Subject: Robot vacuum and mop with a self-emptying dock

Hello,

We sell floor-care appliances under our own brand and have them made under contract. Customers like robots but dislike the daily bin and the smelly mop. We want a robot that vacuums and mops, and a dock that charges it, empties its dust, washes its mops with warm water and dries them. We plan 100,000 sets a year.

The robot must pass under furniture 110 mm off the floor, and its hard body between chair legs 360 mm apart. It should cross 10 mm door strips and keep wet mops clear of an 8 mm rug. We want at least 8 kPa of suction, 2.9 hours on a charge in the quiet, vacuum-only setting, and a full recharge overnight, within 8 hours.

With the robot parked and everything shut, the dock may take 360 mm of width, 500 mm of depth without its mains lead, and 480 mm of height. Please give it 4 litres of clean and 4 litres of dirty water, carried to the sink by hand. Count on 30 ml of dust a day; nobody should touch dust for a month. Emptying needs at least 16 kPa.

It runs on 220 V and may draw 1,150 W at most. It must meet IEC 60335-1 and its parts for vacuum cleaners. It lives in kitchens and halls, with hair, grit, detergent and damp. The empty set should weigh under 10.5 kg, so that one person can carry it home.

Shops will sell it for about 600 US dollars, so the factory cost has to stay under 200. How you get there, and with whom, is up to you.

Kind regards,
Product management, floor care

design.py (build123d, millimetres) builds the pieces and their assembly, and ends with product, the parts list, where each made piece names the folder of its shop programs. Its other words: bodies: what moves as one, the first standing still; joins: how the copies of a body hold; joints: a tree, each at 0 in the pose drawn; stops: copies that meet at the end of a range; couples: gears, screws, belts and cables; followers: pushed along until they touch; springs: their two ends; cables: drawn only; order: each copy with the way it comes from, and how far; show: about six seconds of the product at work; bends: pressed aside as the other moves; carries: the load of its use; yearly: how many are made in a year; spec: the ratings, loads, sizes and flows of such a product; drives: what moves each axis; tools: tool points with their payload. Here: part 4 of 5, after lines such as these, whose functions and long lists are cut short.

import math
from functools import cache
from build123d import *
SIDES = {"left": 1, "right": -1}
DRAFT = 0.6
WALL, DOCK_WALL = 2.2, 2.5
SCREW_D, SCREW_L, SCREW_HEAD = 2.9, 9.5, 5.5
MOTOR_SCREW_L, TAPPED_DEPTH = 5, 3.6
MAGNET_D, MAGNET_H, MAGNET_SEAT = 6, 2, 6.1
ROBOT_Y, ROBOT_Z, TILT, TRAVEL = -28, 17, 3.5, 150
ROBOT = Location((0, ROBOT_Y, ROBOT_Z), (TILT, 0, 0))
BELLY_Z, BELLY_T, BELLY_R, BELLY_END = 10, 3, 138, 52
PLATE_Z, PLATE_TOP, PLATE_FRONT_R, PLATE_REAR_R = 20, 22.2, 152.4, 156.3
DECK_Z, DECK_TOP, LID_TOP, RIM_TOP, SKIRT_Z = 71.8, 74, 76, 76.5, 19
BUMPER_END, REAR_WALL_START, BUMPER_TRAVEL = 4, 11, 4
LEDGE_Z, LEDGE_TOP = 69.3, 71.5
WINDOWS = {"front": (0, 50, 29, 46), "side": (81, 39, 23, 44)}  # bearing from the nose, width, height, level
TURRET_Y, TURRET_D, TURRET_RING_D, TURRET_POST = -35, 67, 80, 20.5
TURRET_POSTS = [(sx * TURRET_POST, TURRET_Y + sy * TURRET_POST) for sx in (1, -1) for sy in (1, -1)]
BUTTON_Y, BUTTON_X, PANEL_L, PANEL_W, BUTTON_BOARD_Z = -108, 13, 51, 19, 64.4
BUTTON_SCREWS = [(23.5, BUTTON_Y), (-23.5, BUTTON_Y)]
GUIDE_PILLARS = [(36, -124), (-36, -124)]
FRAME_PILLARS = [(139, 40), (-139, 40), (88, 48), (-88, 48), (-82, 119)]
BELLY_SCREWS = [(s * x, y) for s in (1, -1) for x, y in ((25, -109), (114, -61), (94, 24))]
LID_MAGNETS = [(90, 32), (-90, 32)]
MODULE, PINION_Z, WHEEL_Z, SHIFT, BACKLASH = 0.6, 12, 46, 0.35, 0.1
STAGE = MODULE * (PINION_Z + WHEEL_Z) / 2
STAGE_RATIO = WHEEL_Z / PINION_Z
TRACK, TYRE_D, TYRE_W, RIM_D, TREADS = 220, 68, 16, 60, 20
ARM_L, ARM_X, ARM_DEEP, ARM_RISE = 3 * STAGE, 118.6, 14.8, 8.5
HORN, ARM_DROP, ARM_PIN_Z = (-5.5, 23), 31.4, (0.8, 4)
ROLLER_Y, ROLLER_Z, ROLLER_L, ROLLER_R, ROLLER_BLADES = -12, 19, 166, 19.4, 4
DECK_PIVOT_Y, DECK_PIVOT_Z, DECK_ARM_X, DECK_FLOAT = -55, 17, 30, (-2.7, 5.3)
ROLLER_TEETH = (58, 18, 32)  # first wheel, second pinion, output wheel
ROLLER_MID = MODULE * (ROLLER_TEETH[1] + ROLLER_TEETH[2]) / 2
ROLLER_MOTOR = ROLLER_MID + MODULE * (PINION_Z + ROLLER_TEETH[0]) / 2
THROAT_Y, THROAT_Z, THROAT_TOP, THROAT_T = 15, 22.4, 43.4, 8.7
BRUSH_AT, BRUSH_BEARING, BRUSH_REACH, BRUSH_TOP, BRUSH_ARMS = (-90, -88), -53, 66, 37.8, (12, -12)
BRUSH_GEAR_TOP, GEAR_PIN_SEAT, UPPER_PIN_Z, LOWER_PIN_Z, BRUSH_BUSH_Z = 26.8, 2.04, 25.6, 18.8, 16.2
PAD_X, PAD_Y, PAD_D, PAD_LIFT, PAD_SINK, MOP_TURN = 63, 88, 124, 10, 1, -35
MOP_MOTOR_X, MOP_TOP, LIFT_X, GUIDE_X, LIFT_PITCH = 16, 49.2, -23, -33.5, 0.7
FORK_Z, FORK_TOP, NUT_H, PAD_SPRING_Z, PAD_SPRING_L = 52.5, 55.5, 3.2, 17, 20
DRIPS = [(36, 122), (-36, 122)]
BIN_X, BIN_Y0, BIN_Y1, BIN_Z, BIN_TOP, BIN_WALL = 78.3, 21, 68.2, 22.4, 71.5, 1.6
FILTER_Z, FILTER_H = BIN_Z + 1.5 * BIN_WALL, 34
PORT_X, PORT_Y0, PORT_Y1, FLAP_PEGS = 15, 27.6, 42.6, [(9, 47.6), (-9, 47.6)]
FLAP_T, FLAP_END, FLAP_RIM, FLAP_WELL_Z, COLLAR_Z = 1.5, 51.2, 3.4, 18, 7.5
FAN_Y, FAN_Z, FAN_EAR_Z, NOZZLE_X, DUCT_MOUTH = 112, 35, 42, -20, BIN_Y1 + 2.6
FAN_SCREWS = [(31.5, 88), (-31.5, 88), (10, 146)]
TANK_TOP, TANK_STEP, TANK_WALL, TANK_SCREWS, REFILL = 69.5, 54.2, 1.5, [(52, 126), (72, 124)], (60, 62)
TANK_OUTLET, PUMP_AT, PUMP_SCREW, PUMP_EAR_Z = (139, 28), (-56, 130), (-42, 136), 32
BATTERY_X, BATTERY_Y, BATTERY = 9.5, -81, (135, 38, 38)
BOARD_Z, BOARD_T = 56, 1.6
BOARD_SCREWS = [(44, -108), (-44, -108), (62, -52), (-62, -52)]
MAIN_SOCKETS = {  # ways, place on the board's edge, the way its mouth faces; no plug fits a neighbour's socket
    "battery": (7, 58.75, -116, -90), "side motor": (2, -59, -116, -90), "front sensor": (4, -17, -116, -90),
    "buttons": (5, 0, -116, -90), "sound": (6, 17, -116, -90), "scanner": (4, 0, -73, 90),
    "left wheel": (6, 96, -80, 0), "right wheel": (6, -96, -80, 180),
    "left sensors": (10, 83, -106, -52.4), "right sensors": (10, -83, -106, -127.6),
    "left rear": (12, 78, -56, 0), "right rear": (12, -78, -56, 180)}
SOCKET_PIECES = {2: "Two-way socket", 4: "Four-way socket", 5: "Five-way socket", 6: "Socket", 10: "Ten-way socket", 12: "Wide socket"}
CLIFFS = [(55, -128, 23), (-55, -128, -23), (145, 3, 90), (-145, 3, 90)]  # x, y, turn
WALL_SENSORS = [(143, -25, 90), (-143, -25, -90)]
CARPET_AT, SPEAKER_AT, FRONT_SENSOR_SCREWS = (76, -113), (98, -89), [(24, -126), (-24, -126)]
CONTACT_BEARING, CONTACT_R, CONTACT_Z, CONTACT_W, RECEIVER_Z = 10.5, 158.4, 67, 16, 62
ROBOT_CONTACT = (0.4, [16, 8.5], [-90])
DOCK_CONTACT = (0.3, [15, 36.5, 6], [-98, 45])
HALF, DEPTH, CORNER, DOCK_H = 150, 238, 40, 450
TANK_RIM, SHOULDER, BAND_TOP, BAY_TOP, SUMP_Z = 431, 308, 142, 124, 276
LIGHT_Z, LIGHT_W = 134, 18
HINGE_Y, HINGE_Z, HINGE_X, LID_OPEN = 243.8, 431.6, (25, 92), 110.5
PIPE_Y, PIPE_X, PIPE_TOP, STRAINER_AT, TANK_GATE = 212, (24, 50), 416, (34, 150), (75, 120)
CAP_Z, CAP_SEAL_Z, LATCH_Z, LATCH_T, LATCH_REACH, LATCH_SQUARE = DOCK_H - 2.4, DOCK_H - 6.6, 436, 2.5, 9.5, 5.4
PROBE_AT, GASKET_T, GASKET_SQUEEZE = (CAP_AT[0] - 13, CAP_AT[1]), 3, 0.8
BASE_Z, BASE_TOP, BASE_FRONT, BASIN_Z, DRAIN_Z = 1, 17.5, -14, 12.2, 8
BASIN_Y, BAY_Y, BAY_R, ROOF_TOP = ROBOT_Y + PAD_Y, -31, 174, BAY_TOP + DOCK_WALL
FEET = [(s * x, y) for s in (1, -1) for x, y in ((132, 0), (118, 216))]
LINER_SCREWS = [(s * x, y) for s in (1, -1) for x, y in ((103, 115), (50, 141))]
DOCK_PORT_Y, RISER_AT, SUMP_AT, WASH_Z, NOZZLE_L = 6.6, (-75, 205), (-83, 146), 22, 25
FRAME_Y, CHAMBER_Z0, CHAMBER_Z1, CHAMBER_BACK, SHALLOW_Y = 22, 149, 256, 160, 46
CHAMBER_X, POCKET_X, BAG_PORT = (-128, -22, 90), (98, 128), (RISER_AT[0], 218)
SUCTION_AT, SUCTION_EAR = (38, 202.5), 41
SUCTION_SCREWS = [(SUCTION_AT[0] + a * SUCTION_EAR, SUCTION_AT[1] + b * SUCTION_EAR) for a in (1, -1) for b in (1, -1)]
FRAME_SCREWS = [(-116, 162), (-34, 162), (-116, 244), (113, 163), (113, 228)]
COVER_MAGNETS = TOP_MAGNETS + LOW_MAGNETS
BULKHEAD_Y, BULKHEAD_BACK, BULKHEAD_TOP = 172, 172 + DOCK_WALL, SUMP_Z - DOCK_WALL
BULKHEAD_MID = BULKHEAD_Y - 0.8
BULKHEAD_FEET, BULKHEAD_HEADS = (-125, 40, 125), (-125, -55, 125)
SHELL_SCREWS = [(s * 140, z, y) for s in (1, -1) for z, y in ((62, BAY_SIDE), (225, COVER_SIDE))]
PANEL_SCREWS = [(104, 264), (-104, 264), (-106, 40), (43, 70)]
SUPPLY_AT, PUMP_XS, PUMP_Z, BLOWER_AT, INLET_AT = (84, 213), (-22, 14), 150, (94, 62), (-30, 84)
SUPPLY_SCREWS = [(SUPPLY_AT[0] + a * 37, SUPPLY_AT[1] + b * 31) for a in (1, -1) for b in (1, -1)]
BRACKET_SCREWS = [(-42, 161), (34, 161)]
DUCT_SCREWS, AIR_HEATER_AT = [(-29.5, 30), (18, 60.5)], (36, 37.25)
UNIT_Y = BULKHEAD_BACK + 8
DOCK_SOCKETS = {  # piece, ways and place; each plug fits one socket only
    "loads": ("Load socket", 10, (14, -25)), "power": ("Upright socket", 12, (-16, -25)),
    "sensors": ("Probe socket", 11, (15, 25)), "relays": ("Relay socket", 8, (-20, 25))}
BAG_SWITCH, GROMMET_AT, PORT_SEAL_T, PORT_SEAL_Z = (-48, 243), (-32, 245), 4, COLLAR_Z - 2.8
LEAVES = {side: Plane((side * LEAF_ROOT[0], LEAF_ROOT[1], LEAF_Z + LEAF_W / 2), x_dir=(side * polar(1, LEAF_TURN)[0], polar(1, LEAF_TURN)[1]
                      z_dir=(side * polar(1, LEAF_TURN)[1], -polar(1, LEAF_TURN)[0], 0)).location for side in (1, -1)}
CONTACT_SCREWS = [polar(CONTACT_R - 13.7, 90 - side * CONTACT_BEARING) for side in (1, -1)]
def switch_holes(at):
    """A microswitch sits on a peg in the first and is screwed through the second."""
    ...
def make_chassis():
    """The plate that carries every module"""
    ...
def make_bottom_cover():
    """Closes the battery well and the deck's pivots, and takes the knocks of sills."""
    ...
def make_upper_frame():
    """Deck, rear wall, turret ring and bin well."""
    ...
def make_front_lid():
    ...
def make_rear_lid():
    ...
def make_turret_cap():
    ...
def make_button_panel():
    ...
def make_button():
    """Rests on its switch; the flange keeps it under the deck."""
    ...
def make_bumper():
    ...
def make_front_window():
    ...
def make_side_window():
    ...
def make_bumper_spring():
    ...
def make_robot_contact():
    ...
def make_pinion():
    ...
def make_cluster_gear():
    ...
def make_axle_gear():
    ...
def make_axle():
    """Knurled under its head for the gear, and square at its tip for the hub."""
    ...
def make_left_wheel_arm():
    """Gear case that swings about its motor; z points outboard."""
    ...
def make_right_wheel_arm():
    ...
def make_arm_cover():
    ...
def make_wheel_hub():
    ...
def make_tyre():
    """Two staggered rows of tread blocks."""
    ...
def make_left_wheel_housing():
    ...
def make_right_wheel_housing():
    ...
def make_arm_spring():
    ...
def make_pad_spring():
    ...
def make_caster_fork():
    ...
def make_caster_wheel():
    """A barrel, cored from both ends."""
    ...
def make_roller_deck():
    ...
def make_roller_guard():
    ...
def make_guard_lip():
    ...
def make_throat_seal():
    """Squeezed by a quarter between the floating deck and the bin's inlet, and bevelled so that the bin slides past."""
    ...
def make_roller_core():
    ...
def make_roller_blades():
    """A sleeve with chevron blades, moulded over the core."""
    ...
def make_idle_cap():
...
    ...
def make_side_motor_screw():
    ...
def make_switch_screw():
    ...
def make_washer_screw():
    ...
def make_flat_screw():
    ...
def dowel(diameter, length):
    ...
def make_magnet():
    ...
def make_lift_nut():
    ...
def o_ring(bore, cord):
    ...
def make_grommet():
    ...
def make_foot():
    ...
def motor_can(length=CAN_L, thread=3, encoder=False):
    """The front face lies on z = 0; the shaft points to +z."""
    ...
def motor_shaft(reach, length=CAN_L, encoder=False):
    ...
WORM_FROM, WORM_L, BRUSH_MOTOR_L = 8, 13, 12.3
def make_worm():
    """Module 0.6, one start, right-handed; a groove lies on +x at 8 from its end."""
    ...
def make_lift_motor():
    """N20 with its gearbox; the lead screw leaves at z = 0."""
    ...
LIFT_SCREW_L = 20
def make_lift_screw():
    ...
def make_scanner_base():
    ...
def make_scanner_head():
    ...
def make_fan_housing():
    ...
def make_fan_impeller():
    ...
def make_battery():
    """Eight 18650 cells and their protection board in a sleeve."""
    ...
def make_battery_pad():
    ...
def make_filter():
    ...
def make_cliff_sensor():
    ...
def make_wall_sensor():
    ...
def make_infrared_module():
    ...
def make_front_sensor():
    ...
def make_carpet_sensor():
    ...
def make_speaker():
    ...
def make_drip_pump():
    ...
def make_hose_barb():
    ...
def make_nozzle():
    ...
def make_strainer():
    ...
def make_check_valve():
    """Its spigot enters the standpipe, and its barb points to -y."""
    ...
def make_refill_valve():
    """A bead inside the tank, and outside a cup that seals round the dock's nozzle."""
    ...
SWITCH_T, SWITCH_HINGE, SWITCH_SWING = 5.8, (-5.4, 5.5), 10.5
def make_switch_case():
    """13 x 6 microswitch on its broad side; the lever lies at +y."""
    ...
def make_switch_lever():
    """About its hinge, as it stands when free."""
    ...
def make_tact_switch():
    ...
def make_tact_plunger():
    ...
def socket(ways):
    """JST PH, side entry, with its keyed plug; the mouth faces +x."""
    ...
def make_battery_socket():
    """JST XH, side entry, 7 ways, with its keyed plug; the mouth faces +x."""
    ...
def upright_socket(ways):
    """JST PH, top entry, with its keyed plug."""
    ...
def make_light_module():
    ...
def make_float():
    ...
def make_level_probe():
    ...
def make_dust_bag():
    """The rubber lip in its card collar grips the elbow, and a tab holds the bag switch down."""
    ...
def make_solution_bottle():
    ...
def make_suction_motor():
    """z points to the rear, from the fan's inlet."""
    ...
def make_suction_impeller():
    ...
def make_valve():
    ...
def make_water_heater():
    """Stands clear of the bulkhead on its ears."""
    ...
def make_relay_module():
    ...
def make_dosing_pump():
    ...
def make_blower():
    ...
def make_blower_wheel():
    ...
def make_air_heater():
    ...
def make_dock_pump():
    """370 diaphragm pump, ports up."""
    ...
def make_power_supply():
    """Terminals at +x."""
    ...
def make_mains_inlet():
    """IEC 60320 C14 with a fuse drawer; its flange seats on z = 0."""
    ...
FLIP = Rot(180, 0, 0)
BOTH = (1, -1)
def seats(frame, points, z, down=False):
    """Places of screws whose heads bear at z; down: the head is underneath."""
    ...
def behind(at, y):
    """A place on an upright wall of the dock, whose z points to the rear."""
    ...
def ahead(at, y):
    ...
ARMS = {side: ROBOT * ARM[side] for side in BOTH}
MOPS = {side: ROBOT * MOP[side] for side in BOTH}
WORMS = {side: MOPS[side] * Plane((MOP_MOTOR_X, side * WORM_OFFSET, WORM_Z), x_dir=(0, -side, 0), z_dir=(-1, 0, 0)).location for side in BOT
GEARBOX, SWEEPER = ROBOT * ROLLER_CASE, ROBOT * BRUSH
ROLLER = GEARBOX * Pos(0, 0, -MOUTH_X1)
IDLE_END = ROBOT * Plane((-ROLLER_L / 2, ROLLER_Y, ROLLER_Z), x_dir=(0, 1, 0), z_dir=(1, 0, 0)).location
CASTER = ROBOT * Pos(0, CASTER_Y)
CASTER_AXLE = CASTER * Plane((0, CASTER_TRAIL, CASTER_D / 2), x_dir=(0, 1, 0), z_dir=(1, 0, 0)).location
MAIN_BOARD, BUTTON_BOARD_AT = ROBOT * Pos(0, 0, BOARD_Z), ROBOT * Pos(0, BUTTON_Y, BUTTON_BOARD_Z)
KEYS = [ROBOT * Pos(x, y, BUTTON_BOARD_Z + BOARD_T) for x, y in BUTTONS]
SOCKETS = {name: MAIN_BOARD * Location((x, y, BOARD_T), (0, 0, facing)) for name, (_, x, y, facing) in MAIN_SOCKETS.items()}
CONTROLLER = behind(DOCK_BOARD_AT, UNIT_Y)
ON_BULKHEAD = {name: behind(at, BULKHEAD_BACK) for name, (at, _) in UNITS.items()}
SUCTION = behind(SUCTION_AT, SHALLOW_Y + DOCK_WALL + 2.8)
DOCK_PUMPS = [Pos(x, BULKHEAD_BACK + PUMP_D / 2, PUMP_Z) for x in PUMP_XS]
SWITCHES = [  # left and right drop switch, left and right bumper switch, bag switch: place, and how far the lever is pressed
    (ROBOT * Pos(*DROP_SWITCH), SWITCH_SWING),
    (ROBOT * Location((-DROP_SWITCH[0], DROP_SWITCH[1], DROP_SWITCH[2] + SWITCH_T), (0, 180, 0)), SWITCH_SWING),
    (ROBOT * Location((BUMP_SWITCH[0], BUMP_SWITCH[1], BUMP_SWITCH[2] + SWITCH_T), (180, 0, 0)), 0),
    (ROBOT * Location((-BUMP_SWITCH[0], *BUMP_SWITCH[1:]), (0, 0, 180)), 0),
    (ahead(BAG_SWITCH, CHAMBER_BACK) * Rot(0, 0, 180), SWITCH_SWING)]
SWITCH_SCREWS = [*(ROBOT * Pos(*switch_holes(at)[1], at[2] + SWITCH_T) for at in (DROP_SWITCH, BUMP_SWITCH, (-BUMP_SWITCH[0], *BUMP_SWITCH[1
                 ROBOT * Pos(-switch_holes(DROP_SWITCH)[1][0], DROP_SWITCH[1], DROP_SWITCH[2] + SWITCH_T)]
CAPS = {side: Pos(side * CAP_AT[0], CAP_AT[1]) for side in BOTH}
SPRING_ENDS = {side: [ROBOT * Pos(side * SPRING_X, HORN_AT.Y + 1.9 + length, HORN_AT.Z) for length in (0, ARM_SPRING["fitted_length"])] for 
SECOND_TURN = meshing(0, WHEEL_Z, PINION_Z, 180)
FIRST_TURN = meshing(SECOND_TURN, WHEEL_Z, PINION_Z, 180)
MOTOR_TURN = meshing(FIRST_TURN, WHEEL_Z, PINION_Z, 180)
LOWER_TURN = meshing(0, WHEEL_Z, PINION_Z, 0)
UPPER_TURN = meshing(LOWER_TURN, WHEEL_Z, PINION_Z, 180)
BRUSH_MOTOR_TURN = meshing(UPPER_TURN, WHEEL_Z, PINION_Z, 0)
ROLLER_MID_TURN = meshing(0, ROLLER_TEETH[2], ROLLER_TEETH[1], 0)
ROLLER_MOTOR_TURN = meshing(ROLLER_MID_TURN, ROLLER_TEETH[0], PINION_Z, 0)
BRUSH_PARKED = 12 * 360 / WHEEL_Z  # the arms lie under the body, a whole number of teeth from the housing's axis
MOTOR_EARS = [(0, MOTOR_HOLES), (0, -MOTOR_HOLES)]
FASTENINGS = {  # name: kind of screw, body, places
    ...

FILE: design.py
    "side motor": ("Side motor screw", "robot", seats(SWEEPER * Pos(STAGE, 0), MOTOR_EARS, BRUSH_TOP - 2, True)),
    "side brush": ("Small screw", "side brush", seats(SWEEPER, [(0, 0)], 6, True)),
    "drip pump": ("Screw", "robot", seats(ROBOT, [PUMP_SCREW], PUMP_EAR_Z + 2)),
    "bumper switches": ("Switch screw", "robot", SWITCH_SCREWS[1:3]),
    "drop switches": ("Switch screw", "robot", SWITCH_SCREWS[::3]),
    "bag switch": ("Switch screw", "dock", [ahead(switch_holes(BAG_SWITCH)[1], CHAMBER_BACK - SWITCH_T)]),
    **{f"{hand} latch": ("Washer screw", f"{hand} cap", seats(CAPS[s], [(0, 0)], LATCH_Z - LATCH_T, True)) for hand, s in SIDES.items()},
    **{f"{hand} striker": ("Washer screw", "dock", seats(Pos(), [(s * PROBE_AT[0], PROBE_AT[1])], LATCH_Z)) for hand, s in SIDES.items()},
    "front sensor": ("Screw", "robot", seats(ROBOT, FRONT_SENSOR_SCREWS, 36)),
    "fan": ("Screw", "robot", seats(ROBOT, FAN_SCREWS, FAN_EAR_Z + 2)),
    "main board": ("Screw", "robot", seats(MAIN_BOARD, BOARD_SCREWS, BOARD_T)),
    "scanner": ("Long screw", "robot", seats(ROBOT, TURRET_POSTS, DECK_Z - 2, True)),
    "button board": ("Small screw", "robot", seats(ROBOT, BUTTON_SCREWS, BUTTON_BOARD_Z, True)),
    "robot contacts": ("Small screw", "robot", seats(ROBOT, CONTACT_SCREWS, CONTACT_Z - ROBOT_CONTACT[0], True)),
    "upper frame": ("Flat screw", "robot", seats(ROBOT, FRAME_PILLARS + GUIDE_PILLARS, DECK_TOP)),
    "bottom cover": ("Flat screw", "robot", seats(ROBOT, BELLY_SCREWS, BELLY_Z, True)),
    "dock contacts": ("Small screw", "dock", seats(Pos(), DOCK_CONTACT_SCREWS, ROOF_TOP + DOCK_CONTACT[0])),
    "bay liner": ("Flat screw", "dock", seats(Pos(), LINER_SCREWS, BASE_TOP - DOCK_WALL, True)),
    "bulkhead": ("Flat screw", "dock", seats(Pos(), [(x, BULKHEAD_MID) for x in BULKHEAD_FEET], BASE_TOP - DOCK_WALL, True)),
    "tank deck": ("Flat screw", "dock", seats(Pos(), [(x, BULKHEAD_MID) for x in BULKHEAD_HEADS], SUMP_Z)),
    "supply": ("Supply screw", "dock", [ahead(at, BULKHEAD_Y + 1) for at in SUPPLY_SCREWS]),
    "inner frame": ("Screw", "dock", [ahead(at, CHAMBER_BACK) for at in FRAME_SCREWS]),
    "motor housing": ("Screw", "dock", [behind(at, SHALLOW_Y + 2 * DOCK_WALL + 8) for at in SUCTION_SCREWS]),
    "units": ("Screw", "dock", [behind(at, UNIT_Y + 2) for at in UNIT_SCREWS]),
    "heater duct": ("Screw", "dock", [behind(at, UNIT_Y + 2.2) for at in DUCT_SCREWS]),
    "dock board": ("Screw", "dock", [behind(at, UNIT_Y + BOARD_T) for at in BOARD_BOSSES]),
    "pump bracket": ("Screw", "dock", [behind(at, BULKHEAD_BACK + PUMP_D + DOCK_WALL) for at in BRACKET_SCREWS]),
    "side shell": ("Screw", "dock", [behind((x, z), y + DOCK_WALL + 12.2) for x, z, y in SHELL_SCREWS]),
    "rear panel": ("Screw", "dock", [behind(at, UNIT_Y + 2.2) for at in PANEL_SCREWS])}


def screws_of(kind):
    return [place for screw_kind, _, places in FASTENINGS.values() if screw_kind == kind for place in places]


def sockets_of(ways):
    return [SOCKETS[name] for name, entry in MAIN_SOCKETS.items() if entry[0] == ways and name != "battery"]


def on_controller(name):
    _, ways, at = DOCK_SOCKETS[name]
    return CONTROLLER * Pos(*at, BOARD_T) * upright_socket(ways)


def each(places, piece):
    return [place * piece for place in places]


if __name__ == "__main__":
    pinion, cluster, magnet = make_pinion(), make_cluster_gear(), make_magnet()
    assembly = Compound(children=[
        Location() * make_dock_base(),  # Dock base-1
        Location() * make_duct_cover(),  # Duct cover-1
        *each([Pos(x, y, 3) for x, y in FEET], make_foot()),  # Foot
        ROBOT * Pos(0, (PORT_Y0 + PORT_Y1) / 2, PORT_SEAL_Z) * make_port_seal(),  # Port seal-1
        Location() * make_wash_tray(),  # Wash tray-1
        Location() * make_ramp(),  # Ramp-1
        Location() * make_bay_liner(),  # Bay liner-1
        *each(DOCK_CONTACTS.values(), make_dock_contact()),  # Dock contact
        *each([behind((x, z), y + NOZZLE_L) for x, y, z in NOZZLES], make_nozzle()),  # Nozzle
        *each([Pos(*SUMP_AT, DRAIN_Z + 12), Pos(*STRAINER_AT, SUMP_Z + DOCK_WALL + 12)], make_strainer()),  # Strainer
        *each([Pos(0, BAY_Y + BAY_R + 3, BEACON_Z), ROBOT * Location((0, 152.5, RECEIVER_Z), (0, 0, 180))], make_infrared_module()),  # Infrared module
        Location() * make_bulkhead(),  # Bulkhead-1
        Location() * make_inner_frame(),  # Inner frame-1
        ahead(SEAL_AT, FRAME_Y) * make_chamber_seal(),  # Chamber seal-1
        behind(SUCTION_AT, SHALLOW_Y + DOCK_WALL) * make_motor_gasket(),  # Motor gasket-1
        SUCTION * make_suction_motor(),  # Suction motor-1
        SUCTION * make_suction_impeller(),  # Suction impeller-1
        SUCTION * Pos(0, 0, 82.7) * make_motor_mount(),  # Motor mount-1
        behind(SUCTION_AT, SHALLOW_Y + DOCK_WALL + 8) * make_motor_housing(),  # Motor housing-1
        Pos(*RISER_AT, BASE_TOP) * make_riser(),  # Riser-1
        Pos(*RISER_AT, BAG_PORT[1]) * make_dust_elbow(),  # Dust elbow-1
        behind(BAG_PORT, CHAMBER_BACK + DOCK_WALL + 1.5) * o_ring(36, 3),  # Elbow seal-1
        behind(GROMMET_AT, CHAMBER_BACK) * make_grommet(),  # Grommet-1
        Location() * make_dust_bag(),  # Dust bag-1
        Location((0, FRAME_Y, CHAMBER_Z0), (DRAFT, 0, 0)) * make_solution_bottle(),  # Solution bottle-1
        behind(SUPPLY_AT, BULKHEAD_BACK + 1.5) * make_power_supply(),  # Power supply-1
        CONTROLLER * make_dock_board(),  # Dock board-1
        on_controller("loads"),  # Load socket-1
        on_controller("power"),  # Upright socket-1
        on_controller("sensors"),  # Probe socket-1
        on_controller("relays"),  # Relay socket-1
        *each(DOCK_PUMPS, make_dock_pump()),  # Dock pump
        behind((0, BRACKET_SCREWS[0][1]), BULKHEAD_BACK + PUMP_D) * Rot(0, 0, 180) * make_pump_bracket(),  # Pump bracket-1
        ON_BULKHEAD["Valve"] * make_valve(),  # Valve-1
        ON_BULKHEAD["Water heater"] * make_water_heater(),  # Water heater-1
        ON_BULKHEAD["Relay module"] * make_relay_module(),  # Relay module-1
        ON_BULKHEAD["Dosing pump"] * make_dosing_pump(),  # Dosing pump-1
        ON_BULKHEAD["Blower"] * make_blower(),  # Blower-1
        ON_BULKHEAD["Blower"] * make_blower_wheel(),  # Blower wheel-1
        Location() * make_heater_duct(),  # Heater duct-1
        behind(AIR_HEATER_AT, BULKHEAD_BACK) * make_air_heater(),  # Air heater-1
        Location() * make_tank_deck(),  # Tank deck-1
        *each([Pos(x, y, BULKHEAD_TOP) for x, y in DECK_PORTS], make_tank_port()),  # Tank port
        *each([Pos(x, y, BULKHEAD_TOP) for x, y in PROBES], make_level_probe()),  # Level probe
        Location() * make_side_shell(),  # Side shell-1
        ahead((0, LIGHT_Z), DOCK_WALL) * make_light_guide(),  # Light guide-1
        behind((0, LIGHT_Z), DOCK_WALL + 2) * make_light_module(),  # Light module-1
        Location() * make_rear_panel(),  # Rear panel-1
        behind(INLET_AT, DEPTH) * make_mains_inlet(),  # Mains inlet-1
        Location() * make_front_cover(),  # Front cover-1
        Location() * make_clean_tank(),  # Clean tank-1
        Location() * make_dirty_tank(),  # Dirty tank-1
        *each([Pos(x, y, SUMP_Z + DOCK_WALL) for x, y in PROBES], make_float()),  # Float
        Location() * make_left_lid(),  # Left lid-1
        Location() * make_right_lid(),  # Right lid-1
        Location() * make_left_gasket(),  # Left gasket-1
        Location() * make_right_gasket(),  # Right gasket-1
        Pos(*DECK_PORTS[0], PIPE_TOP) * make_check_valve(),  # Check valve-1
        *each([CAPS[s] * Location((0, 0, CAP_Z), (0, 0, -90)) for s in BOTH], make_filler_cap()),  # Filler cap
        *each([CAPS[s] * Pos(0, 0, CAP_SEAL_Z + 1.3) for s in BOTH], o_ring(28, 2)),  # Cap seal
        *each([CAPS[s] * Location((0, 0, LATCH_Z), (0, 0, 90 + 90 * s)) for s in BOTH], make_latch()),  # Latch
        *each([Location((s * x - 7, HINGE_Y, HINGE_Z), (0, 90, 0)) for s in BOTH for x in HINGE_X], dowel(3, 14)),  # Hinge pin
        ROBOT * make_chassis(),  # Chassis-1
        ROBOT * make_bottom_cover(),  # Bottom cover-1
        ROBOT * make_upper_frame(),  # Upper frame-1
        ROBOT * make_front_lid(),  # Front lid-1
        ROBOT * make_rear_lid(),  # Rear lid-1
        ROBOT * Pos(0, TURRET_Y) * make_turret_cap(),  # Turret cap-1
        ROBOT * Pos(0, TURRET_Y) * make_scanner_base(),  # Scanner base-1
        ROBOT * Pos(0, TURRET_Y) * make_scanner_head(),  # Scanner head-1
        ROBOT * Pos(0, BUTTON_Y) * make_button_panel(),  # Button panel-1
        *each(KEYS, make_button()),  # Button
        *each(KEYS, make_tact_switch()),  # Tact switch
        *each(KEYS, make_tact_plunger()),  # Tact plunger
        BUTTON_BOARD_AT * make_button_board(),  # Button board-1
        MAIN_BOARD * make_main_board(),  # Main board-1
        SOCKETS["battery"] * make_battery_socket(),  # Battery socket-1
        *each(sockets_of(2), socket(2)),  # Two-way socket
        *each(sockets_of(4), socket(4)),  # Four-way socket
        *each(sockets_of(5), socket(5)),  # Five-way socket
        *each(sockets_of(6), socket(6)),  # Socket
        *each(sockets_of(10), socket(10)),  # Ten-way socket
        *each(sockets_of(12), socket(12)),  # Wide socket
        ROBOT * make_bumper(),  # Bumper-1
        ROBOT * make_front_window(),  # Front window-1
        *each([ROBOT * Rot(0, 0, s * WINDOWS["side"][0]) for s in BOTH], make_side_window()),  # Side window
        *each([ROBOT * LEAVES[s] for s in BOTH], make_bumper_spring()),  # Bumper spring
        *each([place for place, _ in SWITCHES], make_switch_case()),  # Switch
        *each([place * Location((*SWITCH_HINGE, 0), (0, 0, -pressed)) for place, pressed in SWITCHES], make_switch_lever()),  # Switch lever
        ROBOT * make_front_sensor(),  # Front sensor-1
        *each([ROBOT * Location((x, y, 0), (0, 0, turn)) for x, y, turn in CLIFFS], make_cliff_sensor()),  # Cliff sensor
        *each([ROBOT * Location((x, y, 0), (0, 0, turn)) for x, y, turn in WALL_SENSORS], make_wall_sensor()),  # Wall sensor
        ROBOT * Pos(*CARPET_AT, PLATE_TOP) * make_carpet_sensor(),  # Carpet sensor-1
        ROBOT * Pos(*SPEAKER_AT, PLATE_TOP) * make_speaker(),  # Speaker-1
        ROBOT * Pos(BATTERY_X, BATTERY_Y, BELLY_Z + 2) * make_battery(),  # Battery-1
        ROBOT * Pos(BATTERY_X, BATTERY_Y, 49.5) * make_battery_pad(),  # Battery pad-1
        *each([ROBOT * Rot(0, 0, 90 - s * CONTACT_BEARING) * Pos(CONTACT_R - 17.7, 0, CONTACT_Z - ROBOT_CONTACT[0]) for s in BOTH], make_robot_contact()),  # Robot contact
        ROBOT * make_left_wheel_housing(),  # Left wheel housing-1
        ROBOT * make_right_wheel_housing(),  # Right wheel housing-1
        ARMS[1] * make_left_wheel_arm(),  # Left wheel arm-1
        ARMS[-1] * make_right_wheel_arm(),  # Right wheel arm-1
        *each(ARMS.values(), make_arm_cover()),  # Arm cover
        *each(ARMS.values(), motor_can(encoder=True)),  # Wheel motor
        *each(ARMS.values(), motor_shaft(7, encoder=True)),  # Wheel motor shaft
        *each([ARMS[s] * Location((0, 0, 2.3), (0, 0, MOTOR_TURN)) for s in BOTH], pinion),  # Pinion
        GEARBOX * Location((ROLLER_MOTOR, 0, 5.6), (0, 0, ROLLER_MOTOR_TURN)) * pinion,  # Pinion-3
        SWEEPER * Location((STAGE, 0, 31.5), (0, 0, BRUSH_MOTOR_TURN)) * pinion,  # Pinion-4
        *each([ARMS[s] * Location((STAGE, 0, 2.4), (0, 0, FIRST_TURN)) for s in BOTH], cluster),  # Cluster gear
        *each([ARMS[s] * Location((2 * STAGE, 0, 6.4), (0, 0, SECOND_TURN)) for s in BOTH], cluster),  # Cluster gear
        SWEEPER * Location((0, 0, 35.5), (0, 0, UPPER_TURN)) * FLIP * cluster,  # Cluster gear-5
        SWEEPER * Location((STAGE, 0, 31), (0, 0, LOWER_TURN)) * FLIP * cluster,  # Cluster gear-6
        *each([ARMS[s] * Pos(k * STAGE, 0, foot) for s in BOTH for k, foot in enumerate(ARM_PIN_Z, 1)], dowel(2, 12)),  # Gear pin
        *each([SWEEPER * Pos(0, 0, UPPER_PIN_Z), SWEEPER * Pos(STAGE, 0, LOWER_PIN_Z)], dowel(2, 12)),  # Gear pin
        GEARBOX * Pos(ROLLER_MID, 0, 1) * dowel(2, 10),  # Short gear pin-1
        *each([ARMS[s] * Pos(ARM_L, 0, 10.6) for s in BOTH], make_axle_gear()),  # Axle gear
        *each([ARMS[s] * Pos(ARM_L, 0, 14.5) for s in BOTH], make_axle()),  # Axle
        *each([ARMS[s] * Pos(ARM_L, 0) for s in BOTH], washer(9, 5.03, 5)),  # Axle bush
        *each([ARMS[s] * Pos(ARM_L, 0, TRACK / 2 - ARM_X) for s in BOTH], make_wheel_hub()),  # Wheel hub
        *each([ARMS[s] * Pos(ARM_L, 0, TRACK / 2 - ARM_X) for s in BOTH], make_tyre()),  # Tyre
        *each([SPRING_ENDS[s][0] * Rot(-90, 0, 0) for s in BOTH], make_arm_spring()),  # Arm spring
        CASTER * make_caster_fork(),  # Caster fork-1

        CASTER_AXLE * make_caster_wheel(),  # Caster wheel-1
        CASTER_AXLE * Pos(0, 0, -10) * dowel(3, 20),  # Caster pin-1
        ROBOT * make_roller_deck(),  # Roller deck-1
        ROBOT * behind((0, 0), THROAT_Y - 1.6) * make_throat_seal(),  # Throat seal-1
        ROBOT * make_roller_guard(),  # Roller guard-1
        ROBOT * Pos(0, ROLLER_Y + 18) * make_guard_lip(),  # Guard lip-1
        GEARBOX * make_roller_gear_case(),  # Roller gear case-1
        GEARBOX * make_roller_gear_cover(),  # Roller gear cover-1
        GEARBOX * Pos(ROLLER_MOTOR, 0) * motor_can(),  # Roller motor-1
        GEARBOX * Pos(ROLLER_MOTOR, 0) * motor_shaft(9.6),  # Roller motor shaft-1
        GEARBOX * Location((ROLLER_MID, 0, 9.75), (0, 0, ROLLER_MID_TURN)) * FLIP * make_roller_cluster_gear(),  # Roller cluster gear-1
        GEARBOX * Pos(0, 0, 2.25) * make_roller_gear(),  # Roller gear-1
        ROLLER * make_roller_core(),  # Roller core-1
        ROLLER * make_roller_blades(),  # Roller blades-1
        IDLE_END * washer(16, 10.7, 5),  # Roller bearing outer ring-1
        IDLE_END * washer(10.6, 8, 5),  # Roller bearing inner ring-1
        IDLE_END * Pos(0, 0, -0.6) * make_idle_cap(),  # Idle cap-1
        SWEEPER * make_side_gear_housing(),  # Side gear housing-1
        SWEEPER * Pos(STAGE, 0, BRUSH_TOP) * FLIP * motor_can(BRUSH_MOTOR_L, 2),  # Side motor-1
        SWEEPER * Pos(STAGE, 0, BRUSH_TOP) * FLIP * motor_shaft(6.3, BRUSH_MOTOR_L),  # Side motor shaft-1
        SWEEPER * Rot(0, 0, BRUSH_PARKED) * make_side_brush_gear(),  # Side brush gear-1
        SWEEPER * Pos(0, 0, BRUSH_BUSH_Z) * washer(10, 6.02, 6),  # Side brush bush-1
        SWEEPER * Pos(0, 0, BRUSH_BUSH_Z - 3.2) * make_felt_washer(),  # Felt washer-1
        SWEEPER * Rot(0, 0, BRUSH_PARKED) * make_side_brush(),  # Side brush-1
        MOPS[1] * make_left_mop_case(),  # Left mop case-1
        MOPS[-1] * make_right_mop_case(),  # Right mop case-1
        *each([MOPS[s] * Location((0, 0, MOP_TOP + WALL / 2), (90 - 90 * s, 0, 0)) for s in BOTH], make_mop_cover()),  # Mop cover
        *each(WORMS.values(), motor_can()),  # Mop motor
        *each(WORMS.values(), motor_shaft(WORM_FROM + WORM_L)),  # Mop motor shaft
        *each([WORMS[s] * Pos(0, 0, WORM_FROM) for s in BOTH], make_worm()),  # Worm
        *each(MOPS.values(), make_worm_wheel()),  # Worm wheel
        *each(MOPS.values(), make_spindle()),  # Spindle
        *each([MOPS[s] * Pos(0, 0, PAD_SPRING_Z) for s in BOTH], make_pad_spring()),  # Pad spring
        *each([MOPS[s] * Pos(LIFT_X, 0, MOP_TOP) for s in BOTH], make_lift_motor()),  # Lift motor
        *each([MOPS[s] * Pos(LIFT_X, 0, MOP_TOP) for s in BOTH], make_lift_screw()),  # Lift screw
        *each(MOPS.values(), make_lift_fork()),  # Lift fork
        *each([MOPS[s] * Pos(LIFT_X, 0, FORK_Z) for s in BOTH], make_lift_nut()),  # Lift nut
        *each([MOPS[s] * Pos(GUIDE_X, 0, DECK_Z - PAD_LIFT - 36.1) for s in BOTH], dowel(3, 36)),  # Guide pin
        *each(MOPS.values(), make_pad_holder()),  # Pad holder
        *each(MOPS.values(), make_pad_cloth()),  # Pad cloth
        *each([MOPS[s] * Pos(0, 0, z) for z in (13.1, 13 - MAGNET_H) for s in BOTH], magnet),  # Magnet
        *each([ROBOT * Pos(x, y, z) for z in (71.6 - MAGNET_H, 71.7) for x, y in LID_MAGNETS], magnet),  # Magnet
        *each([behind(at, y) for y in (FRAME_Y, FRAME_Y - 0.1 - MAGNET_H) for at in COVER_MAGNETS], magnet),  # Magnet
        ROBOT * make_dust_bin(),  # Dust bin-1
        ROBOT * make_bin_lid(),  # Bin lid-1
        ROBOT * Pos(0, 0, BIN_Z - FLAP_T) * make_bin_flap(),  # Bin flap-1
        ROBOT * Pos(0, (PORT_Y0 + FLAP_END) / 2, PLATE_Z) * make_flap_gasket(),  # Flap gasket-1
        ROBOT * behind((0, FILTER_Z + FILTER_H / 2), BIN_Y1 - 12.2) * make_filter(),  # Filter-1
        ROBOT * make_fan_duct(),  # Fan duct-1
        ROBOT * ahead((0, PLATE_TOP + 17.9), BIN_Y1 + 2.8) * make_filter_gasket(),  # Filter gasket-1
        ROBOT * Pos(0, FAN_Y, FAN_Z - 1.4) * make_fan_gasket(),  # Fan gasket-1
        ROBOT * Pos(0, FAN_Y) * make_fan_housing(),  # Fan-1
        ROBOT * Pos(0, FAN_Y) * make_fan_impeller(),  # Fan impeller-1
        ROBOT * behind((NOZZLE_X, 46), FAN_Y + 30.5) * make_exhaust_duct(),  # Exhaust duct-1
        ROBOT * behind((NOZZLE_X, 46), FAN_Y + 33.5) * make_silencer(),  # Silencer-1
        ROBOT * make_water_tank(),  # Water tank-1
        ROBOT * make_water_tank_lid(),  # Water tank lid-1
        ROBOT * behind(REFILL, 134.3) * make_refill_valve(),  # Refill valve-1
        ROBOT * Pos(*PUMP_AT) * make_drip_pump(),  # Drip pump-1
        *each([*(ROBOT * Pos(x, y, PLATE_Z + 3) for x, y in DRIPS), ROBOT * Location((39.5, *TANK_OUTLET), (0, -90, 0))], make_hose_barb()),  # Hose barb
        *each(screws_of("Screw"), make_screw()),  # Screw
        *each(screws_of("Long screw"), make_long_screw()),  # Long screw
        *each(screws_of("Small screw"), make_small_screw()),  # Small screw
        *each(screws_of("Flat screw"), make_flat_screw()),  # Flat screw
        *each(screws_of("Washer screw"), make_washer_screw()),  # Washer screw
        *each(screws_of("Motor screw"), make_motor_screw()),  # Motor screw
        *each(screws_of("Side motor screw"), make_side_motor_screw()),  # Side motor screw
        *each(screws_of("Switch screw"), make_switch_screw()),  # Switch screw
        *each(screws_of("Supply screw"), make_supply_screw()),  # Supply screw
    ])


# ---------------------------------------------------------------- the product

def point(frame, x=0, y=0, z=0):
    return [round(c, 3) for c in (frame * Pos(x, y, z)).position]


def way(frame, x=0, y=0, z=1):
    return [round(c, 6) for c in (frame * Pos(x, y, z)).position - frame.position]


def copies(name, count):
    return [f"{name}-{k + 1}" for k in range(count)]


def one(*names, copy=1):
    return [f"{name}-{copy}" for name in names]


SCREWS, counted = {}, {}
for name, (kind, _, places) in FASTENINGS.items():
    SCREWS[name] = [f"{kind}-{counted.get(kind, 0) + k + 1}" for k in range(len(places))]
    counted[kind] = counted.get(kind, 0) + len(places)

GRAPHITE, BLACK, GREY, NATURAL, SMOKED = "#2e2e30 plastic", "#1c1c1d plastic", "#6b6d70 plastic", "#ece9df plastic", "#0e0e10 plastic"
MADE = {
    ("ABS V0", GRAPHITE): ["Side shell", "Rear panel", "Front cover"],
    ("ABS V0", BLACK): ["Dock base", "Bay liner", "Bulkhead", "Inner frame", "Tank deck", "Motor housing", "Pump bracket"],
    ("ABS", GRAPHITE): ["Clean tank", "Dirty tank", "Left lid", "Right lid", "Ramp", "Front lid", "Rear lid", "Turret cap"],
    ("ABS", "#3c3c3f plastic"): ["Filler cap"],
    ("PC-ABS", BLACK): ["Chassis", "Bottom cover", "Bumper"],
    ("ABS", BLACK): ["Duct cover", "Wash tray", "Dust elbow", "Upper frame", "Button panel", "Button", "Roller guard",
                     "Left wheel housing", "Right wheel housing", "Side gear housing", "Fan duct", "Exhaust duct"],
    ("ABS", GREY): ["Wheel hub", "Roller core", "Pad holder"],
    ("ABS", "clear"): ["Dust bin", "Bin lid", "Water tank", "Water tank lid"],
    ("PC", SMOKED): ["Front window", "Side window"],
    ("PC", "white plastic"): ["Light guide"],
    ("PVC", GREY): ["Riser"],
    ("PA6-GF30", BLACK): ["Left wheel arm", "Right wheel arm", "Arm cover", "Roller deck", "Roller gear case", "Roller gear cover",
                          "Left mop case", "Right mop case", "Mop cover"],
    ("PA6-GF30 V0", BLACK): ["Heater duct"],
    ("PA6", BLACK): ["Side brush", "Caster fork", "Caster wheel", "Spindle"],
    ("acetal (POM)", NATURAL): ["Pinion", "Cluster gear", "Axle gear", "Roller cluster gear", "Roller gear", "Side brush gear", "Worm wheel", "Latch", "Lift fork", "Idle cap"],
    ("TPE", "black rubber"): ["Tyre", "Roller blades"],
    ("silicone", "grey rubber"): ["Bin flap", "Tank port"],
    ("rubber EPDM", "black rubber"): ["Motor mount"],
    ("foam", "black foam"): ["Port seal", "Throat seal", "Chamber seal", "Motor gasket", "Filter gasket", "Fan gasket", "Flap gasket", "Silencer", "Battery pad",
                             "Left gasket", "Right gasket"],
    ("felt", "grey felt"): ["Felt washer", "Guard lip", "Pad cloth"],
    ("stainless spring steel 301", "stainless steel"): ["Bumper spring"],
    ("phosphor bronze", "nickel"): ["Robot contact", "Dock contact"],
    ("stainless steel 304", "stainless steel"): ["Arm spring", "Pad spring"],
    ("cold-heading steel C10C", "nickel"): ["Axle"],
    ("FR4", "green"): ["Main board", "Button board", "Dock board"]}
pieces = {name: {"folder": name.lower().replace(" ", "_"), "material": material, "finish": finish} for (material, finish), names in MADE.items() for name in names}
for name in ("Bumper spring", "Dock contact", "Side brush"):
    pieces[name]["flexible"] = True

STANDARD = {
    "Screw": "TAPPING 2.9x9.5", "Long screw": "TAPPING 2.9x13", "Small screw": "TAPPING 2.2x6.5", "Motor screw": "ISO7045 M3x5", "Supply screw": "ISO7045 M3x6",
    "Side motor screw": "ISO7045 M2x4", "Lift nut": "ISO4032 M4", "Foot": "FOOT 10x3", "Magnet": "MAGNET 6x2", "Gear pin": "ISO2338 2x12",
    "Short gear pin": "ISO2338 2x10", "Cap seal": "ORING 28x2", "Elbow seal": "ORING 36x3",
    "Roller bearing outer ring": "BEARING 688", "Roller bearing inner ring": "BEARING 688"}
pieces.update({name: {"bought": size} for name, size in STANDARD.items()})

BOUGHT = {  # what is bought: each of its pieces, with material, finish and grams
    "countersunk screw for plastics 2.9 x 9.5": [("Flat screw", "steel", "blackened steel", 0.5)],
    "stainless flange-head screw for plastics 2.9 x 9.5": [("Washer screw", "stainless steel", "stainless steel", 1.3)],
    "pan-head screw for plastics 2 x 10": [("Switch screw", "steel", "zinc steel", 0.3)],
    "stainless pin with knurled end 3 x 14": [("Hinge pin", "stainless steel", "stainless steel", 0.8)],
    "stainless pin with knurled end 3 x 20": [("Caster pin", "stainless steel", "stainless steel", 1.1)],
    "stainless pin with knurled end 3 x 36": [("Guide pin", "stainless steel", "stainless steel", 2)],
    "sealing grommet for a 5 mm hole": [("Grommet", "silicone", "black rubber", 0.2)],
    "sintered bronze bush 5 x 9 x 5": [("Axle bush", "bronze", "bronze", 1.5)],
    "sintered bronze bush 6 x 10 x 6": [("Side brush bush", "bronze", "bronze", 2)],
    "brass worm, module 0.6, one start, bore 2": [("Worm", "brass", "brass", 5)],
    "DC motor 370, 14.4 V 4 W, with knurled shaft and Hall encoder": [("Wheel motor", "steel", "zinc steel", 56), ("Wheel motor shaft", "steel", "steel", 3)],
    "DC motor 370, 14.4 V 12 W, with knurled shaft": [("Roller motor", "steel", "zinc steel", 53), ("Roller motor shaft", "steel", "steel", 1)],
    "DC motor 370, 14.4 V 8 W": [("Mop motor", "steel", "zinc steel", 53), ("Mop motor shaft", "steel", "steel", 1.2)],
    "DC motor 300, 14.4 V 2 W, with knurled shaft": [("Side motor", "steel", "zinc steel", 21), ("Side motor shaft", "steel", "steel", 0.4)],
    "micro gear motor N20, 12 V 1 W, 500 rpm, with M4 screw": [("Lift motor", "steel", "zinc steel", 9), ("Lift screw", "steel", "steel", 2)],
    "laser distance scanner with motor, 5 V 2 W, 8 m": [("Scanner base", "ABS", BLACK, 85), ("Scanner head", "ABS", SMOKED, 50)],
    "brushless motor with suction fan, 14.4 V 45 W, 45000 rpm, 10 kPa": [("Fan", "PA6-GF30", BLACK, 115), ("Fan impeller", "PA6-GF30", GREY, 25)],
    "vacuum motor 220 V 800 W, 38000 rpm, 20 kPa, with thermal cut-out": [("Suction motor", "steel", "zinc steel", 710), ("Suction impeller", "aluminium", "aluminium", 40)],
    "brushless motor with blower fan, 24 V 4 W": [("Blower", "PBT-GF30", BLACK, 50), ("Blower wheel", "PBT-GF30", BLACK, 25)],
    "microswitch with lever, 13 x 6, 30 V 0.1 A": [("Switch", "PBT-GF30", BLACK, 0.6), ("Switch lever", "stainless steel", "stainless steel", 0.1)],
    "tact switch 6 x 6 x 7": [("Tact switch", "PBT-GF30", BLACK, 0.2), ("Tact plunger", "PBT-GF30", BLACK, 0.1)],
    "lithium battery pack 14.4 V 5200 mAh, with protection board, thermistor 103AT and socket": [("Battery", "PVC", "#2f62b5 plastic", 400)],
    "pleated HEPA filter 60 x 34 x 10 with foam gasket": [("Filter", "paper", "white plastic", 8)],
    "infrared cliff sensor 3.3 V": [("Cliff sensor", "ABS", SMOKED, 2)],
    "infrared wall sensor 3.3 V": [("Wall sensor", "ABS", SMOKED, 3)],
    "infrared docking module 3.3 V": [("Infrared module", "ABS", SMOKED, 2)],
    "line-laser obstacle sensor 5 V 1 W": [("Front sensor", "ABS", SMOKED, 18)],
    "ultrasonic carpet sensor 3.3 V, 16 mm": [("Carpet sensor", "aluminium", "aluminium", 4)],
    "speaker 28 mm, 8 ohm 1 W": [("Speaker", "steel", "zinc steel", 6)],
    "peristaltic pump 12 V 1 W, two outlets": [("Drip pump", "ABS", NATURAL, 24)],
    "hose barb for 2 mm bore": [("Hose barb", "ABS", NATURAL, 0.1)],
    "nozzle with barb for 4 mm bore": [("Nozzle", "ABS", GREY, 0.7)],
    "suction strainer with barb for 4 mm bore": [("Strainer", "PP", GREY, 1.2)],
    "duckbill check valve with cup, for a 6 mm hole": [("Refill valve", "silicone", "grey rubber", 0.4)],
    "spring check valve, opens at 5 kPa, with barb for 4 mm bore": [("Check valve", "ABS", GREY, 2.5)],
    "JST XH socket with plug, side entry, 7 ways": [("Battery socket", "PA6", NATURAL, 1)],
    **{f"JST PH socket with plug, side entry, {ways} ways": [(name, "PA6", NATURAL, round((ways + 1.5) / 15, 1))] for ways, name in SOCKET_PIECES.items()},
    **{f"JST PH socket with plug, top entry, {ways} ways": [(name, "PA6", NATURAL, round((ways + 1.5) / 15, 1))] for name, ways, _ in DOCK_SOCKETS.values()},
    "LED module 24 V 0.2 W": [("Light module", "FR4", "white plastic", 1)],
    "ring float with magnet, 38 x 20": [("Float", "PP", NATURAL, 9)],
    "Hall level probe 3.3 V, 148 mm, snap-in": [("Level probe", "PP", BLACK, 9)],
    "nonwoven dust bag 1.2 l with card collar and rubber lip": [("Dust bag", "fabric", "white fabric", 22)],
    "bottle of cleaning solution 250 ml": [("Solution bottle", "HDPE", NATURAL, 270)],
    "solenoid valve, three ways, 24 V 3 W": [("Valve", "PA6", BLACK, 35)],
    "flow heater 220 V 300 W with thermostat and thermal fuse": [("Water heater", "aluminium", "aluminium", 90)],
    "PTC air heater 220 V 50 W in a PPS frame, with thermostat and thermal fuse": [("Air heater", "PPS-GF40", BLACK, 25)],
    "relay module, three relays 250 V 10 A, coils 24 V": [("Relay module", "PBT-GF30", "#2f62b5 plastic", 45)],
    "peristaltic pump 24 V 2 W": [("Dosing pump", "ABS", NATURAL, 35)],
    "diaphragm pump 370, 24 V 6 W, suction limited to 12 kPa": [("Dock pump", "steel", "zinc steel", 65)],
    "enclosed power supply 24 V 50 W, 2.2 A, 99 x 82 x 30": [("Power supply", "aluminium", "aluminium", 230)],
    "mains inlet IEC C14 with fuse T 6.3 A, snap-in": [("Mains inlet", "PA6", BLACK, 14)]}
pieces.update({name: {"bought": unit, "material": material, "finish": finish, "grams": grams} for unit, parts in BOUGHT.items() for name, material, finish, grams in parts})


def tapped(points, diameter, pitch, depth):
    return [{"male": False, "d": diameter, "pitch": pitch, "from": [x, y, 0], "to": [x, y, depth]} for x, y in points]


for name in ("Wheel motor", "Roller motor", "Mop motor"):
    pieces[name]["threads"] = tapped(MOTOR_EARS, 3, 0.5, -TAPPED_DEPTH)
pieces["Side motor"]["threads"] = tapped(MOTOR_EARS, 2, 0.4, -TAPPED_DEPTH)
pieces["Power supply"]["threads"] = tapped([(a * 37, b * 31) for a in BOTH for b in BOTH], 3, 0.5, TAPPED_DEPTH)
pieces["Lift screw"]["threads"] = [{"male": True, "d": 4, "pitch": LIFT_PITCH, "from": [0, 0, 0.2], "to": [0, 0, LIFT_SCREW_L]}]
for name, start in (("Flat screw", (SCREW_D - SCREW_HEAD) / 2), ("Washer screw", 0)):
    pieces[name]["threads"] = [{"male": True, "d": SCREW_D, "pitch": -1.3, "from": [0, 0, start], "to": [0, 0, -SCREW_L]}]
pieces["Switch screw"]["threads"] = [{"male": True, "d": 2, "pitch": -0.9, "from": [0, 0, 0], "to": [0, 0, -10]}]

# Bodies and joints
UP, DOWN, FORWARD, BACK = way(ROBOT), way(ROBOT, z=-1), way(ROBOT, 0, -1, 0), way(ROBOT, 0, 1, 0)
SOCKET_COPIES = one("Battery socket") + [copy for ways, name in SOCKET_PIECES.items() for copy in copies(name, len(sockets_of(ways)))]
DOCK_SOCKET_COPIES = one(*(name for name, _, _ in DOCK_SOCKETS.values()))
bodies = {
    "dock": one("Dock base"),
    "robot": one("Chassis", "Bottom cover", "Upper frame", "Front lid", "Rear lid", "Turret cap", "Scanner base", "Button panel", "Button board", "Main board",
                 "Front sensor", "Carpet sensor", "Speaker", "Battery", "Battery pad", "Left wheel housing", "Right wheel housing", "Side gear housing", "Side motor",
                 "Side brush bush", "Felt washer", "Left mop case", "Right mop case", "Dust bin", "Bin lid", "Bin flap", "Filter", "Fan duct", "Filter gasket",
                 "Flap gasket", "Fan gasket", "Fan", "Exhaust duct", "Silencer", "Water tank", "Water tank lid", "Refill valve", "Drip pump")
    + [copy for name in ("Tact switch", "Bumper spring", "Wall sensor", "Robot contact", "Arm spring", "Mop cover", "Mop motor", "Lift motor") for copy in copies(name, 2)]
    + SOCKET_COPIES + copies("Switch", 4) + copies("Cliff sensor", 4) + copies("Hose barb", 3) + copies("Magnet", 8)[4:] + copies("Gear pin", 6)[4:] + ["Infrared module-2"],
    "bumper": one("Bumper", "Front window") + copies("Side window", 2),
    "caster fork": one("Caster fork", "Caster pin"),
    "caster wheel": one("Caster wheel"),
    "roller deck": one("Roller deck", "Throat seal", "Roller guard", "Guard lip", "Roller gear case", "Roller gear cover", "Roller motor", "Short gear pin", "Idle cap", "Roller bearing inner ring"),
    "roller": one("Roller core", "Roller blades", "Roller gear", "Roller bearing outer ring"),
    "roller cluster": one("Roller cluster gear"),
    "roller rotor": ["Roller motor shaft-1", "Pinion-3"],
    "side brush": one("Side brush", "Side brush gear"),
    "side lower gear": ["Cluster gear-6"],
    "side upper gear": ["Cluster gear-5"],
    "side rotor": ["Side motor shaft-1", "Pinion-4"],
    "scanner": one("Scanner head"),
    "fan": one("Fan impeller"),
    "suction": one("Suction impeller"),
    "blower": one("Blower wheel"),
    **{f"lever {k}": [f"Switch lever-{k}"] for k in range(1, 6)}}


def hinge(name, on, frame, **more):
    return {"name": name, "type": "hinge", "on": on, "moves": name, "at": point(frame), "axis": way(frame), **more}


def slide(name, on, frame, axis, travel, **more):
    return {"name": name, "type": "slide", "on": on, "moves": name, "at": point(frame), "axis": axis, "range": travel, **more}


def geared(follows, drive, ratio, follower, driver):
    return {"follows": follows, "drive": drive, "ratio": ratio, "between": [follower, driver]}


def driven(joint, by, rated, peak, rpm):
    return {"joint": joint, "by": by, "rated": rated, "peak": peak, "speed": 6 * rpm}


LIFT_TURNS, SINK_TURNS, UNLATCHED = 360 * PAD_LIFT / LIFT_PITCH, 360 * PAD_SINK / LIFT_PITCH, 90
PADS_UP = {f"{hand} lift": LIFT_TURNS for hand in SIDES}
joints = [
    {**slide("travel", "dock", ROBOT, FORWARD, [0, TRAVEL], lifts_off=True, comes_out=True, after=PADS_UP), "moves": "robot"},
    slide("bumper", "robot", ROBOT * Pos(0, GUIDE_PILLARS[0][1], LEDGE_Z), BACK, [0, BUMPER_TRAVEL]),
    hinge("caster fork", "robot", CASTER),
    hinge("caster wheel", "caster fork", CASTER_AXLE),
    hinge("roller deck", "robot", ROBOT * Location((0, DECK_PIVOT_Y, DECK_PIVOT_Z), (0, 90, 0)), range=list(DECK_FLOAT)),
    hinge("roller", "roller deck", ROLLER),
    hinge("roller cluster", "roller deck", GEARBOX * Pos(ROLLER_MID, 0, 6)),
    hinge("roller rotor", "roller deck", GEARBOX * Pos(ROLLER_MOTOR, 0)),
    hinge("side brush", "robot", SWEEPER * Pos(0, 0, PLATE_Z)),
    hinge("side lower gear", "robot", SWEEPER * Pos(STAGE, 0, 27)),
    hinge("side upper gear", "robot", SWEEPER * Pos(0, 0, 32)),
    hinge("side rotor", "robot", SWEEPER * Pos(STAGE, 0, BRUSH_TOP)),
    hinge("scanner", "robot", ROBOT * Pos(0, TURRET_Y, DECK_Z)),
    hinge("fan", "robot", ROBOT * Pos(0, FAN_Y, 55)),
    hinge("suction", "dock", SUCTION * Pos(0, 0, 20)),
    hinge("blower", "dock", ON_BULKHEAD["Blower"] * Pos(0, 0, 6)),
    *(hinge(f"lever {k + 1}", "dock" if k == 4 else "robot", place * Pos(*SWITCH_HINGE, SWITCH_T / 2), range=[pressed - SWITCH_SWING, pressed])
      for k, (place, pressed) in enumerate(SWITCHES))]
couples = [
    {"follows": "travel", "drive": "right wheel", "between": ["Ramp-1", "Tyre-2"], "friction": True, "planet": True, "ratio": math.radians(TYRE_D / 2)},
    geared("roller cluster", "roller", -ROLLER_TEETH[2] / ROLLER_TEETH[1], "Roller cluster gear-1", "Roller gear-1"),
    geared("roller rotor", "roller cluster", -ROLLER_TEETH[0] / PINION_Z, "Pinion-3", "Roller cluster gear-1"),
    geared("side lower gear", "side brush", -STAGE_RATIO, "Cluster gear-6", "Side brush gear-1"),
    geared("side upper gear", "side lower gear", -STAGE_RATIO, "Cluster gear-5", "Cluster gear-6"),
    geared("side rotor", "side upper gear", -STAGE_RATIO, "Pinion-4", "Cluster gear-5")]
followers = [{"joint": "roller deck", "between": ["Guard lip-1", "Ramp-1"], "toward": -1},
             *({"joint": f"{hand} arm", "between": [f"Tyre-{k}", "Ramp-1"], "toward": 1} for k, hand in enumerate(SIDES, 1)),
             *({"joint": f"lever {k + 1}", "between": [f"Switch lever-{k + 1}", other], "toward": 1}
               for k, other in enumerate(one("Left wheel arm", "Right wheel arm", "Bumper", "Bumper", "Dust bag")))]
stops = [{"joint": "bumper", "at": at, "between": ["Bumper-1", "Chassis-1"]} for at in (0, BUMPER_TRAVEL)]
drives = [
    driven("roller", one("Roller motor", "Roller motor shaft"), 0.06, 0.25, 1200),
    driven("side brush", one("Side motor", "Side motor shaft"), 0.03, 0.12, 170),
    driven("scanner", one("Scanner base", "Scanner head"), 0.003, 0.01, 330),
    driven("fan", one("Fan", "Fan impeller"), 0.007, 0.015, 45000),
    driven("suction", one("Suction motor", "Suction impeller"), 0.12, 0.3, 38000),
    driven("blower", one("Blower", "Blower wheel"), 0.005, 0.01, 3500)]
springs = []
joins = [[*one(a, b), how] for a, b, how in (
    ("Duct cover", "Dock base", "weld"), ("Port seal", "Dock base", "glue"), ("Wash tray", "Dock base", "rests"),
    ("Ramp", "Dock base", "press"),  # the ramp stands on the floor, and its two pegs only keep it from sliding
    ("Strainer", "Dock base", "rests"), ("Infrared module", "Bay liner", "glue"), ("Chamber seal", "Inner frame", "glue"), ("Motor gasket", "Inner frame", "glue"),
    ("Motor mount", "Motor housing", "press"), ("Motor mount", "Suction motor", "glue"), ("Riser", "Dock base", "glue"), ("Dust elbow", "Riser", "glue"),
    ("Elbow seal", "Inner frame", "press"), ("Grommet", "Inner frame", "press"), ("Check valve", "Clean tank", "glue"),
    ("Dust bag", "Dust elbow", "press"), ("Solution bottle", "Inner frame", "rests"), ("Light guide", "Side shell", "glue"), ("Light module", "Light guide", "glue"),
    ("Mains inlet", "Rear panel", "snap"), ("Clean tank", "Tank deck", "rests"), ("Dirty tank", "Tank deck", "rests"),
    ("Front lid", "Upper frame", "snap"), ("Button panel", "Upper frame", "glue"), ("Front window", "Bumper", "glue"), ("Carpet sensor", "Chassis", "glue"),
    ("Speaker", "Chassis", "glue"), ("Battery pad", "Chassis", "glue"), ("Flap gasket", "Chassis", "glue"), ("Caster pin", "Caster fork", "press"),
    ("Throat seal", "Roller deck", "glue"), ("Roller guard", "Roller deck", "snap"), ("Guard lip", "Roller guard", "glue"),
    ("Roller blades", "Roller core", "overmould"), ("Roller bearing outer ring", "Roller core", "press"), ("Roller bearing inner ring", "Idle cap", "press"),
    ("Side brush bush", "Chassis", "press"), ("Felt washer", "Chassis", "glue"), ("Bin lid", "Dust bin", "snap"), ("Bin flap", "Dust bin", "press"),
    ("Filter gasket", "Fan duct", "glue"), ("Fan gasket", "Fan duct", "glue"), ("Exhaust duct", "Fan", "glue"), ("Silencer", "Exhaust duct", "press"),
    ("Battery", "Bottom cover", "rests"), ("Dust bin", "Chassis", "rests"), ("Filter", "Dust bin", "rests"), ("Water tank lid", "Water tank", "weld"), ("Refill valve", "Water tank", "press"))]
joins += [[copy, host, how] for group, host, how in (
    (copies("Foot", 4), "Dock base-1", "glue"), (copies("Nozzle", 3), "Bay liner-1", "glue"), (["Strainer-2"], "Clean tank-1", "rests"),
    (DOCK_SOCKET_COPIES, "Dock board-1", "solder"), (copies("Tank port", 4) + copies("Level probe", 2), "Tank deck-1", "snap"),
    (copies("Magnet", 16)[8:12], "Inner frame-1", "glue"), (copies("Magnet", 16)[12:], "Front cover-1", "glue"), (["Magnet-5", "Magnet-6", "Infrared module-2"], "Upper frame-1", "glue"),
    (["Magnet-7", "Magnet-8"], "Rear lid-1", "glue"), (copies("Tact switch", 2), "Button board-1", "solder"), (SOCKET_COPIES, "Main board-1", "solder"),
    (copies("Side window", 2), "Bumper-1", "glue"), (["Hose barb-3"], "Water tank-1", "glue"), (["Gear pin-6"], "Chassis-1", "glue"),
    (copies("Cliff sensor", 4) + copies("Wall sensor", 2) + copies("Hose barb", 2), "Chassis-1", "glue"),
    (["Pinion-3"], "Roller motor shaft-1", "press"), (["Pinion-4"], "Side motor shaft-1", "press")) for copy in group]
joins += [[f"Magnet-{k}", f"Magnet-{k + 2}", "magnet"] for k in (1, 2, 5, 6)] + [[f"Magnet-{k}", f"Magnet-{k + 4}", "magnet"] for k in range(9, 13)]
